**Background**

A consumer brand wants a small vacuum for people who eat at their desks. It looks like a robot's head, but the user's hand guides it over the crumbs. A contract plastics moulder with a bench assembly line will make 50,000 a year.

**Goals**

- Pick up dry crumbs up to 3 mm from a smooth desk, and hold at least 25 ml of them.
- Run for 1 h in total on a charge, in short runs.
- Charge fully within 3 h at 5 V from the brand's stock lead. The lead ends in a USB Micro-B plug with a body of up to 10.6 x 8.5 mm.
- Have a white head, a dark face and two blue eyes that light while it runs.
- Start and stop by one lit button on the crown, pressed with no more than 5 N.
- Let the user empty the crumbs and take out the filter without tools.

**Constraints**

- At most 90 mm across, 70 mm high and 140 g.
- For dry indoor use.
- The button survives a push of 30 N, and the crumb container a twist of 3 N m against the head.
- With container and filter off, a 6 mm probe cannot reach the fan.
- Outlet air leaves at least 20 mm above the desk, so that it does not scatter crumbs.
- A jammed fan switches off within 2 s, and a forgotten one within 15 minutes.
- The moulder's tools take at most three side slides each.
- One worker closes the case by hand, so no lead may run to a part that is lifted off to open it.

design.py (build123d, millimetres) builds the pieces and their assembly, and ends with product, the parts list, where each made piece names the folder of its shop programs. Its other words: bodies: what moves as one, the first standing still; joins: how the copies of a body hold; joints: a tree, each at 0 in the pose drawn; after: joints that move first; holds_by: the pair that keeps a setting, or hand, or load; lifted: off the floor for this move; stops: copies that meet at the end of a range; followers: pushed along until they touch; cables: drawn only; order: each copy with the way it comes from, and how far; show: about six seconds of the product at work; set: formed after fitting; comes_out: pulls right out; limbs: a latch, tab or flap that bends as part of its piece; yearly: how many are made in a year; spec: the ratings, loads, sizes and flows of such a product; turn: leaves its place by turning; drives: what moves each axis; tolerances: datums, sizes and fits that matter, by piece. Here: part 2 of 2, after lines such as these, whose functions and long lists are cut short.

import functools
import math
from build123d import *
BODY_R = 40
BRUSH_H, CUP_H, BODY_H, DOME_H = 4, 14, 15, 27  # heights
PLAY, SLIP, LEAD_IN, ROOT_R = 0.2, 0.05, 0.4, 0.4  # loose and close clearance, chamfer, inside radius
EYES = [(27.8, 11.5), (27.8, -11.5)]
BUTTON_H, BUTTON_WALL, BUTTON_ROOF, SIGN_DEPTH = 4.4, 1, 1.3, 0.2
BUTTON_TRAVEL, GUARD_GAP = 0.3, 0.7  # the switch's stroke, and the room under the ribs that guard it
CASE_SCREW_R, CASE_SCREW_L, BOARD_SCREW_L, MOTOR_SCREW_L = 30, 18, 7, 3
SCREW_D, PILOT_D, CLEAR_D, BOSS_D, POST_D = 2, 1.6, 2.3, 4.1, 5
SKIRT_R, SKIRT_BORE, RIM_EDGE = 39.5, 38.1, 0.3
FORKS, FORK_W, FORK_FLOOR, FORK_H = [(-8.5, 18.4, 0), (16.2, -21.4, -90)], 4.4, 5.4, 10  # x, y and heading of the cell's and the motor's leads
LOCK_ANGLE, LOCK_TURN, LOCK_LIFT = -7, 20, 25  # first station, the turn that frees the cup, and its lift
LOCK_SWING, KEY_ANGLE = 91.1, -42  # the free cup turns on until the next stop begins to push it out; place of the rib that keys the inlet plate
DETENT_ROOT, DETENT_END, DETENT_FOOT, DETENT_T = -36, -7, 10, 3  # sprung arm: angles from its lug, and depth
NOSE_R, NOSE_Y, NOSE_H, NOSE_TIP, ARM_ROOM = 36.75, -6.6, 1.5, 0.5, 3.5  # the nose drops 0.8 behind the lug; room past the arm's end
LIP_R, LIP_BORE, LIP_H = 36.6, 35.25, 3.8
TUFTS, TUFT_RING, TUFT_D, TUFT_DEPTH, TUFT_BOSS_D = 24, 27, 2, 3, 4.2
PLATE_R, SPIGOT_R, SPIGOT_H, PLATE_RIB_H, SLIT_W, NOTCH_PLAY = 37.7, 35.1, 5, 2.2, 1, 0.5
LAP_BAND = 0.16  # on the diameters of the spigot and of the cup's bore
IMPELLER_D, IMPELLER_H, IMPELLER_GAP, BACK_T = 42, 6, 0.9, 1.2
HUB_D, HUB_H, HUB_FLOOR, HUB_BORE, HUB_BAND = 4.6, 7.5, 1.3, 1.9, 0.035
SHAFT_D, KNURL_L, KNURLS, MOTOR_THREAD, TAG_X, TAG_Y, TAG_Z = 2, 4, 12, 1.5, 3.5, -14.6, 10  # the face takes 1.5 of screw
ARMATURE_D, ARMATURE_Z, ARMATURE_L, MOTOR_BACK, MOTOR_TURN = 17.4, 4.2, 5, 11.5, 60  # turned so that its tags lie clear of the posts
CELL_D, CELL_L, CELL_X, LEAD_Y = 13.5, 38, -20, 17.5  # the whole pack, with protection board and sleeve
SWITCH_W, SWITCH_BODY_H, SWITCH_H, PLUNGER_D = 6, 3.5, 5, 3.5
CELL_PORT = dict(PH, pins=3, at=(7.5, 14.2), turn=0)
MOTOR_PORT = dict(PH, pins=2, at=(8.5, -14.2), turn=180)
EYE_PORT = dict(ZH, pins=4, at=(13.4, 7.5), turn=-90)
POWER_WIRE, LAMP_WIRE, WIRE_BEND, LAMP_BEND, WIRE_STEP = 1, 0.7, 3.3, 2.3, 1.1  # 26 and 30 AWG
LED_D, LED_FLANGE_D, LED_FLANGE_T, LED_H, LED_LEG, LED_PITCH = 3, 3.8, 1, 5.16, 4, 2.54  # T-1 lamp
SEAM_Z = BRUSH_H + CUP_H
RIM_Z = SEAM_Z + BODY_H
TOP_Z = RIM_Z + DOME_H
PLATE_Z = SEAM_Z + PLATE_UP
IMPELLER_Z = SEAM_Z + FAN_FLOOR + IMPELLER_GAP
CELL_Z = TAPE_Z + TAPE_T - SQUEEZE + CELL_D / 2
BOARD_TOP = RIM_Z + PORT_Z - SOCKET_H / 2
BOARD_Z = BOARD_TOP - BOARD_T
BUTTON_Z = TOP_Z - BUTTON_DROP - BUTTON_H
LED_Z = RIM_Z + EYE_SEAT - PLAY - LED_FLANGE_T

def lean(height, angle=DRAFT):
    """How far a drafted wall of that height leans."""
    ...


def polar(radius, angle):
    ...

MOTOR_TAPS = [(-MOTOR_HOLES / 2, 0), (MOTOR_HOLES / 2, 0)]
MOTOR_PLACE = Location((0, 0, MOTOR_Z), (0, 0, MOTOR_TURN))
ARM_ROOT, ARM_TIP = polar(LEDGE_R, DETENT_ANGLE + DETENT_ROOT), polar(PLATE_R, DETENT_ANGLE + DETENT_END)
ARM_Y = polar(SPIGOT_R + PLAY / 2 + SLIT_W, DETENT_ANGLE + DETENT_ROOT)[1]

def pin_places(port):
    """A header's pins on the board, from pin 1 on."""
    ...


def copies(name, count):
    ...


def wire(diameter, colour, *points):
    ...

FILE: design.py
def plug_entry(port, number, bend):
    """Up and round a bend into the back of a plug."""
    out = Vector(polar(1, port["turn"] + 90))
    end = Vector(*pin_places(port)[number - 1], BOARD_Z - port["height"] / 2) + out * port["mated"]
    return [(end + out * bend - Vector(0, 0, bend), (0, 0, 1)), (end, -out)]


def fork_to_plug(fork, port, number):
    """Through a fork, along the plug's back and up into it; the lead of pin 1 lies on top."""
    x, y, heading = fork
    z = RIM_Z + FORK_FLOOR + POWER_WIRE / 2 + WIRE_STEP * (port["pins"] - number)
    entry, way, along = plug_entry(port, number, WIRE_BEND), Vector(polar(1, heading)), Vector(polar(1, port["turn"]))
    foot = Vector(entry[0][0].X, entry[0][0].Y, z)
    return [(Vector(x, y, z) - way, way), (Vector(x, y, z) + way, way), (foot - along * WIRE_BEND, along), (foot + Vector(0, 0, WIRE_BEND), (0, 0, 1)), *entry]


def cell_wire(number, colour):
    up = WIRE_STEP * (2 - number)
    start = (CELL_X + math.sqrt((CELL_D / 2) ** 2 - up**2), LEAD_Y, CELL_Z + up)
    return wire(POWER_WIRE, colour, (start, (1, 0, 0)), *fork_to_plug(FORKS[0], CELL_PORT, number))


def motor_wire(number, colour, tag_x):
    start = (MOTOR_PLACE * Pos(tag_x, TAG_Y, TAG_Z)).position
    return wire(POWER_WIRE, colour, (start, Vector(polar(1, MOTOR_TURN - 90))), *fork_to_plug(FORKS[1], MOTOR_PORT, number))


def eye_wire(number, colour, eye, leg):
    entry = plug_entry(EYE_PORT, number, LAMP_BEND)
    start = Vector(eye[0], eye[1] + leg * LED_PITCH / 2, LED_Z - LED_LEG)
    across = start.X - entry[0][0].X
    points = [(start, (0, 0, -1)), (start - Vector(across / 2, 0, across / 2), (-1, 0, 0)), (start - Vector(across, 0, 0), (0, 0, 1))]
    if eye[1] < 0:
        points.append(((points[-1][0] + entry[0][0]) / 2 - Vector(0, 0, leg * WIRE_STEP / 2), (0, 1, 0)))
    return wire(LAMP_WIRE, colour, *points, *entry)


WHITE = "#f1f3f6 plastic"
MOTOR = "brushed DC motor 300 flat can 24.4 x 13, 3.7 V 1.5 W, 9000 rpm, knurled shaft 2"
SWITCH = "tactile switch 6 x 6 x 5 SMD, 3.2 N, with return spring"
MOTOR_SCREW = "Motor screw, nylon patch"
ABOVE, BELOW = [0, 0, 1], [0, 0, -1]
HEADERS, PLUGS = ["Cell header-1", "Motor header-1", "Eye header-1"], ["Cell plug-1", "Motor plug-1", "Eye plug-1"]

product = {
    "name": "Robo Vac hand-guided desk vacuum robot",
    "yearly": 50000,
    "pieces": {
        "Dome": {"folder": "dome", "material": "ABS", "finish": WHITE},
        "Visor": {"folder": "visor", "material": "PC", "finish": "#0e0f13 plastic", "set": True},
        "Button": {"folder": "button", "material": "PC", "finish": "#c6e3f0 plastic"},
        "Body": {"folder": "body", "material": "ABS", "finish": WHITE},
        "Inlet plate": {"folder": "inlet_plate", "material": "ABS", "finish": WHITE},
        "Dust cup": {"folder": "dust_cup", "material": "ABS", "finish": WHITE},
        "Impeller": {"folder": "impeller", "material": "PP", "finish": "#d5d9dc plastic"},
        "Filter frame": {"folder": "filter_frame", "material": "PP", "finish": "#8d949b plastic"},
        "Filter disc": {"folder": "filter_disc", "material": "felt", "finish": "white felt"},  # needled PP nonwoven
        "Motor pad": {"folder": "motor_pad", "material": "foam", "finish": "black foam"},
        "Cell tape": {"folder": "cell_tape", "material": "foam", "finish": "black foam"},
        "Cell pad": {"folder": "cell_pad", "material": "foam", "finish": "black foam"},
        "Main board": {"folder": "main_board", "material": "FR4", "finish": "green"},
        "Brush tuft": {"bought": "nylon bristle tuft 2 x 7, anchored by a barbed staple", "material": "PA6", "finish": "#2b2d31 plastic", "grams": 0.02},
        "Motor": {"bought": MOTOR, "material": "steel", "finish": "zinc steel", "grams": 17,
                  "threads": [{"male": False, "d": SCREW_D, "pitch": 0.4, "from": [x, y, 0], "to": [x, y, MOTOR_THREAD]} for x, y in MOTOR_TAPS]},
        "Motor rotor": {"bought": MOTOR, "material": "steel", "finish": "copper", "grams": 7},
        "Suppression capacitor": {"bought": "axial ceramic capacitor 100 nF 50 V", "finish": "#d9a441 plastic", "grams": 0.1},
        "Cell": {"bought": "Li-ion cell 13350, 3.7 V 0.55 Ah, with protection circuit and 10k NTC thermistor, 13.5 x 38 at most", "finish": "#7a55a8 plastic", "grams": 13},
        "Eye LED": {"bought": "LED 3", "finish": "#0a84ff plastic"},
        "USB socket": {"bought": "USB Micro-B receptacle Amphenol 10118193-0002LF, 5 V 1.8 A", "finish": "stainless steel", "grams": 0.3},
        "Switch": {"bought": SWITCH, "finish": "black plastic", "grams": 0.25},
        "Switch plunger": {"bought": SWITCH, "finish": "black plastic", "grams": 0.05},
        "Cell header": {"bought": "connector header JST S3B-PH-K, 2 A", "material": "PA6", "finish": "#efe9d8 plastic", "grams": 0.2},
        "Cell plug": {"bought": "connector plug JST PHR-3, 2 A", "material": "PA6", "finish": "white plastic", "grams": 0.2},
        "Motor header": {"bought": "connector header JST S2B-PH-K, 2 A", "material": "PA6", "finish": "#efe9d8 plastic", "grams": 0.15},
        "Motor plug": {"bought": "connector plug JST PHR-2, 2 A", "material": "PA6", "finish": "white plastic", "grams": 0.15},
        "Eye header": {"bought": "connector header JST S4B-ZR, 1 A", "material": "PA6", "finish": "#efe9d8 plastic", "grams": 0.15},
        "Eye plug": {"bought": "connector plug JST ZHR-4, 1 A", "material": "PA6", "finish": "white plastic", "grams": 0.1},
        "Case screw": {"bought": f"TAPPING {SCREW_D}x{CASE_SCREW_L}"},
        "Board screw": {"bought": f"TAPPING {SCREW_D}x{BOARD_SCREW_L}"},
        MOTOR_SCREW: {"bought": f"ISO7045 M{SCREW_D}x{MOTOR_SCREW_L}"},  # locked by a patch, as liquid thread lock cracks ABS
    },
    "bodies": {
        "head": ["Body-1", "Dome-1", "Visor-1", "Inlet plate-1", "Filter frame-1", "Filter disc-1", "Motor-1", "Suppression capacitor-1", "Motor pad-1",
                 "Cell-1", "Cell tape-1", *copies("Cell pad", 2), "Main board-1", "USB socket-1", "Switch-1", *HEADERS, *PLUGS, *copies("Eye LED", 2),
                 *copies("Case screw", 3), *copies("Board screw", 2), *copies(MOTOR_SCREW, 2)],
        "cup": ["Dust cup-1", *copies("Brush tuft", TUFTS)],
        "impeller": ["Impeller-1", "Motor rotor-1"],
        "button": ["Button-1"],
        "plunger": ["Switch plunger-1"],
    },
    "joins": [
        *[[name, "Dust cup-1", "press"] for name in copies("Brush tuft", TUFTS)],  # each is folded over a staple that bites into the hole
        ["Visor-1", "Dome-1", "stake"],
        *[[name, "Body-1", "glue"] for name in copies("Eye LED", 2)],  # hot melt, which also holds the soldered leads and yields as the visor centres the lamp
        ["Impeller-1", "Motor rotor-1", "press"],
        ["Filter frame-1", "Inlet plate-1", "snap"],  # on ramps, so that 10 to 15 N pull it out for cleaning; suction seats it
        ["Filter disc-1", "Filter frame-1", "weld"],  # ultrasonic, PP to PP
        ["Motor pad-1", "Motor-1", "glue"],  # pads and tape are self-adhesive, and squeezed by 30%
        ["Cell tape-1", "Body-1", "glue"],
        ["Cell-1", "Cell tape-1", "glue"],
        *[[name, "Cell-1", "glue"] for name in copies("Cell pad", 2)],  # the dome's ribs press on them and clamp the cell in its cradle
        ["Suppression capacitor-1", "Motor-1", "solder"],
        *[[name, "Main board-1", "solder"] for name in ("USB socket-1", "Switch-1", *HEADERS)],
        *[[plug, header, "press"] for plug, header in zip(PLUGS, HEADERS)],  # keyed plugs with a friction lock, which unplug by hand
    ],
    "joints": [
        # The cup is free after LOCK_TURN. It goes on at any angle between the ledges, and twists home past a detent of 0.25 N m.
        {"name": "lock", "type": "turn-slide", "on": "head", "moves": "cup", "at": [0, 0, SEAM_Z], "axis": BELOW, "lifted": True,
         "range": {"turn": [0, LOCK_SWING], "slide": [0, LOCK_LIFT]}, "after": {"lock.turn": LOCK_TURN}, "comes_out": True, "holds_by": ["Inlet plate-1", "Dust cup-1"]},
        {"name": "impeller", "type": "hinge", "on": "head", "moves": "impeller", "at": [0, 0, IMPELLER_Z + IMPELLER_H / 2], "axis": ABOVE},
        # The switch's spring returns the button, and its plunger ends the stroke
        {"name": "button", "type": "slide", "on": "head", "moves": "button", "at": [0, 0, BUTTON_Z + BUTTON_H], "axis": BELOW, "range": [0, BUTTON_TRAVEL], "holds_by": ["Switch plunger-1", "Switch-1"]},
        {"name": "switch", "type": "slide", "on": "head", "moves": "plunger", "at": [0, 0, BOARD_TOP + SWITCH_H], "axis": BELOW, "range": [0, BUTTON_TRAVEL]},
    ],
    "limbs": [{"name": "detent", "of": "Inlet plate-1", "box": [[ARM_TIP[0] - PLAY, ARM_Y - SLIP, -NOSE_H - PLAY], [ARM_ROOT[0], BODY_R, DETENT_T + PLAY]],
               "at": [*ARM_ROOT, PLATE_Z + DETENT_T / 2], "axis": [0, 1, 0], "range": [0, 3.1]}],
    "followers": [{"joint": "switch", "between": ["Switch plunger-1", "Button-1"], "toward": -1},
                  {"joint": "detent", "between": ["Inlet plate-1", "Dust cup-1"], "toward": -1}],
    "stops": [{"joint": "lock.turn", "at": 0, "between": ["Body-1", "Dust cup-1"]},
              {"joint": "lock.turn", "at": LOCK_SWING, "between": ["Body-1", "Dust cup-1"]},
              {"joint": "switch", "at": BUTTON_TRAVEL, "between": ["Switch plunger-1", "Switch-1"]}],
    "drives": [{"joint": "impeller", "by": ["Motor-1", "Motor rotor-1"], "rated": 0.001, "peak": 0.003, "speed": 54000}],
    # VBUS: 5 V, 0.3 A from the USB socket to charger U1, which gives the cell 0.25 A and watches its thermistor (yellow wire).
    # VBAT: 3.7 V from the cell through the PH 3-pin plug (red, black) and resettable fuse F1 (holds 0.6 A, trips at 1.2 A); 0.42 A running, 1.4 A at start.
    # Motor: MOSFET Q1 with flyback diode D1, through the PH 2-pin plug (red, black), poled to turn anticlockwise from above. No brake or encoder.
    # Stall: U2 reads shunt R12 and turns Q1 off after 1 s over 0.8 A (a start takes 0.3 s), which warms the motor by 0.5 K.
    # It also ends each run after 10 minutes. Should it fail, F1 trips and takes U2's supply away, so that R9 turns Q1 off.
    # Eyes: switched with the motor by Q1, through a resistor each and the ZH 4-pin plug (blue, white), 5 mA each.
    # Button: switch SW1 on an input of U2 with its own pull-up; one press turns Q1 on, the next turns it off. U2's firmware goes in at TP1
    # All that is wired stands on the body, and no lead crosses to the dome. Hot melt shuts the forks; the leads are too short to reach under a boss or the rim.
    "cables": [
        cell_wire(1, "red"), cell_wire(2, "black"), cell_wire(3, "yellow"),
        motor_wire(1, "red", -TAG_X), motor_wire(2, "black", TAG_X),
        eye_wire(1, "blue", EYES[0], 1), eye_wire(2, "white", EYES[0], -1), eye_wire(3, "white", EYES[1], 1), eye_wire(4, "blue", EYES[1], -1),
    ],
    "order": [
        {"put": ["Dust cup-1"]},
        {"put": copies("Brush tuft", TUFTS), "from": BELOW, "travel": 6},
        {"group": "motor", "steps": [
            {"put": ["Motor-1", "Motor rotor-1"]},
            {"put": ["Suppression capacitor-1"], "from": ABOVE, "travel": 8},
            {"put": ["Motor pad-1"], "from": ABOVE, "travel": 5}]},
        {"group": "board", "steps": [
            {"put": ["Main board-1"]},
            {"put": ["USB socket-1"], "from": ABOVE, "travel": 5},
            {"put": ["Switch-1", "Switch plunger-1"], "from": ABOVE, "travel": 6},
            {"put": HEADERS, "from": BELOW, "travel": 6}]},
        {"group": "filter", "steps": [
            {"put": ["Filter frame-1"]},
            {"put": ["Filter disc-1"], "from": ABOVE, "travel": 5}]},
        {"group": "chassis", "steps": [
            {"put": ["Body-1"]},
            {"put": ["@motor"], "from": ABOVE, "travel": 20},
            {"put": copies(MOTOR_SCREW, 2), "from": BELOW, "travel": 22},
            {"put": ["Impeller-1"], "from": BELOW, "travel": 16},
            {"put": ["Cell tape-1"], "from": ABOVE, "travel": 20},
            {"put": ["Cell-1"], "from": ABOVE, "travel": 20},
            {"put": copies("Cell pad", 2), "from": ABOVE, "travel": 10},
            {"put": ["@board"], "from": ABOVE, "travel": 10},
            {"put": copies("Board screw", 2), "from": ABOVE, "travel": 12},
            {"put": ["Motor plug-1"], "from": [0, -1, 0], "travel": 8},
            {"put": ["Eye plug-1"], "from": [1, 0, 0], "travel": 6},
            {"put": copies("Eye LED", 2), "from": ABOVE, "travel": 10},
            {"put": ["Cell plug-1"], "from": [0, 1, 0], "travel": 8}]},
        {"group": "head", "steps": [
            {"put": ["Dome-1"]},
            {"put": ["Visor-1"], "from": ABOVE, "travel": 30},
            {"put": ["Button-1"], "from": BELOW, "travel": 30},  # from here on the dome lies upturned in a nest
            {"put": ["@chassis"], "from": BELOW, "travel": 30},
            {"put": ["Inlet plate-1"], "from": BELOW, "travel": 8},
            {"put": copies("Case screw", 3), "from": BELOW, "travel": 22},
            {"put": ["@filter"], "from": BELOW, "travel": 6}]},
        {"put": ["@head"], "turn": {"at": [0, 0, SEAM_Z], "axis": ABOVE, "angle": LOCK_TURN}, "from": ABOVE, "travel": 10},
    ],
    "show": [
        {"move": {"button": BUTTON_TRAVEL}, "seconds": 0.3},
        {"move": {"button": 0}, "light": True, "seconds": 0.3},
        {"move": {"impeller": 2160}, "light": True, "seconds": 2, "steady": True},
        {"move": {"button": BUTTON_TRAVEL}, "seconds": 0.3},
        {"move": {"button": 0}, "light": False, "seconds": 0.3},
        {"move": {"lock.turn": LOCK_TURN}, "seconds": 0.6},
        {"move": {"lock.slide": LOCK_LIFT}, "seconds": 1},
        {"move": {"lock.slide": 0}, "seconds": 0.8},
        {"move": {"lock.turn": 0}, "seconds": 0.5},
    ],
    "tolerances": {"Impeller": {"features": [{"at": [HUB_BORE / 2, 0, IMPELLER_H], "size": [-HUB_BAND, HUB_BAND]}]},
                   "Dust cup": {"features": [{"at": [LIP_BORE - lean(LIP_H), 0, CUP_H], "size": [-LAP_BAND, LAP_BAND]}]},
                   "Inlet plate": {"features": [{"at": [SPIGOT_R - lean(SPIGOT_H / 2), 0, -SPIGOT_H / 2], "size": [-LAP_BAND, LAP_BAND]}]}},
    # Fan: 42 across at 9000 rpm is 20 m/s at the tips, and by estimate 190 Pa. Chimney, plenum (164 mm2), grille and exhaust take 125 Q^2 Pa, and 1400 mm2
    # of felt that passes 1 m/s at 200 Pa takes 143 Q, so Q is 0.8 l/s: 7 m/s in the inlet of 113 mm2.
    # The cup's bore laps the spigot by 4 with 0.15 of play, without a gasket, and leaks 6 to 12% of that; the cup holds 30 ml below the chimney's top.
    "spec": {"size": [2 * BODY_R, 2 * BODY_R, TOP_Z], "grams": 122, "volts": 3.7, "watts": 1.6, "run_hours": 1, "rpm": 9000,
             "loads": [{"on": "Button-1", "newtons": 30, "way": BELOW}, {"joint": "lock.turn", "newton_metres": 3}],
             "flows": [{"of": "air", "in": [0, 0, BRUSH_H + 2], "out": [0.8 - SKIRT_R, 0, IMPELLER_Z + IMPELLER_H / 2]}]},
}
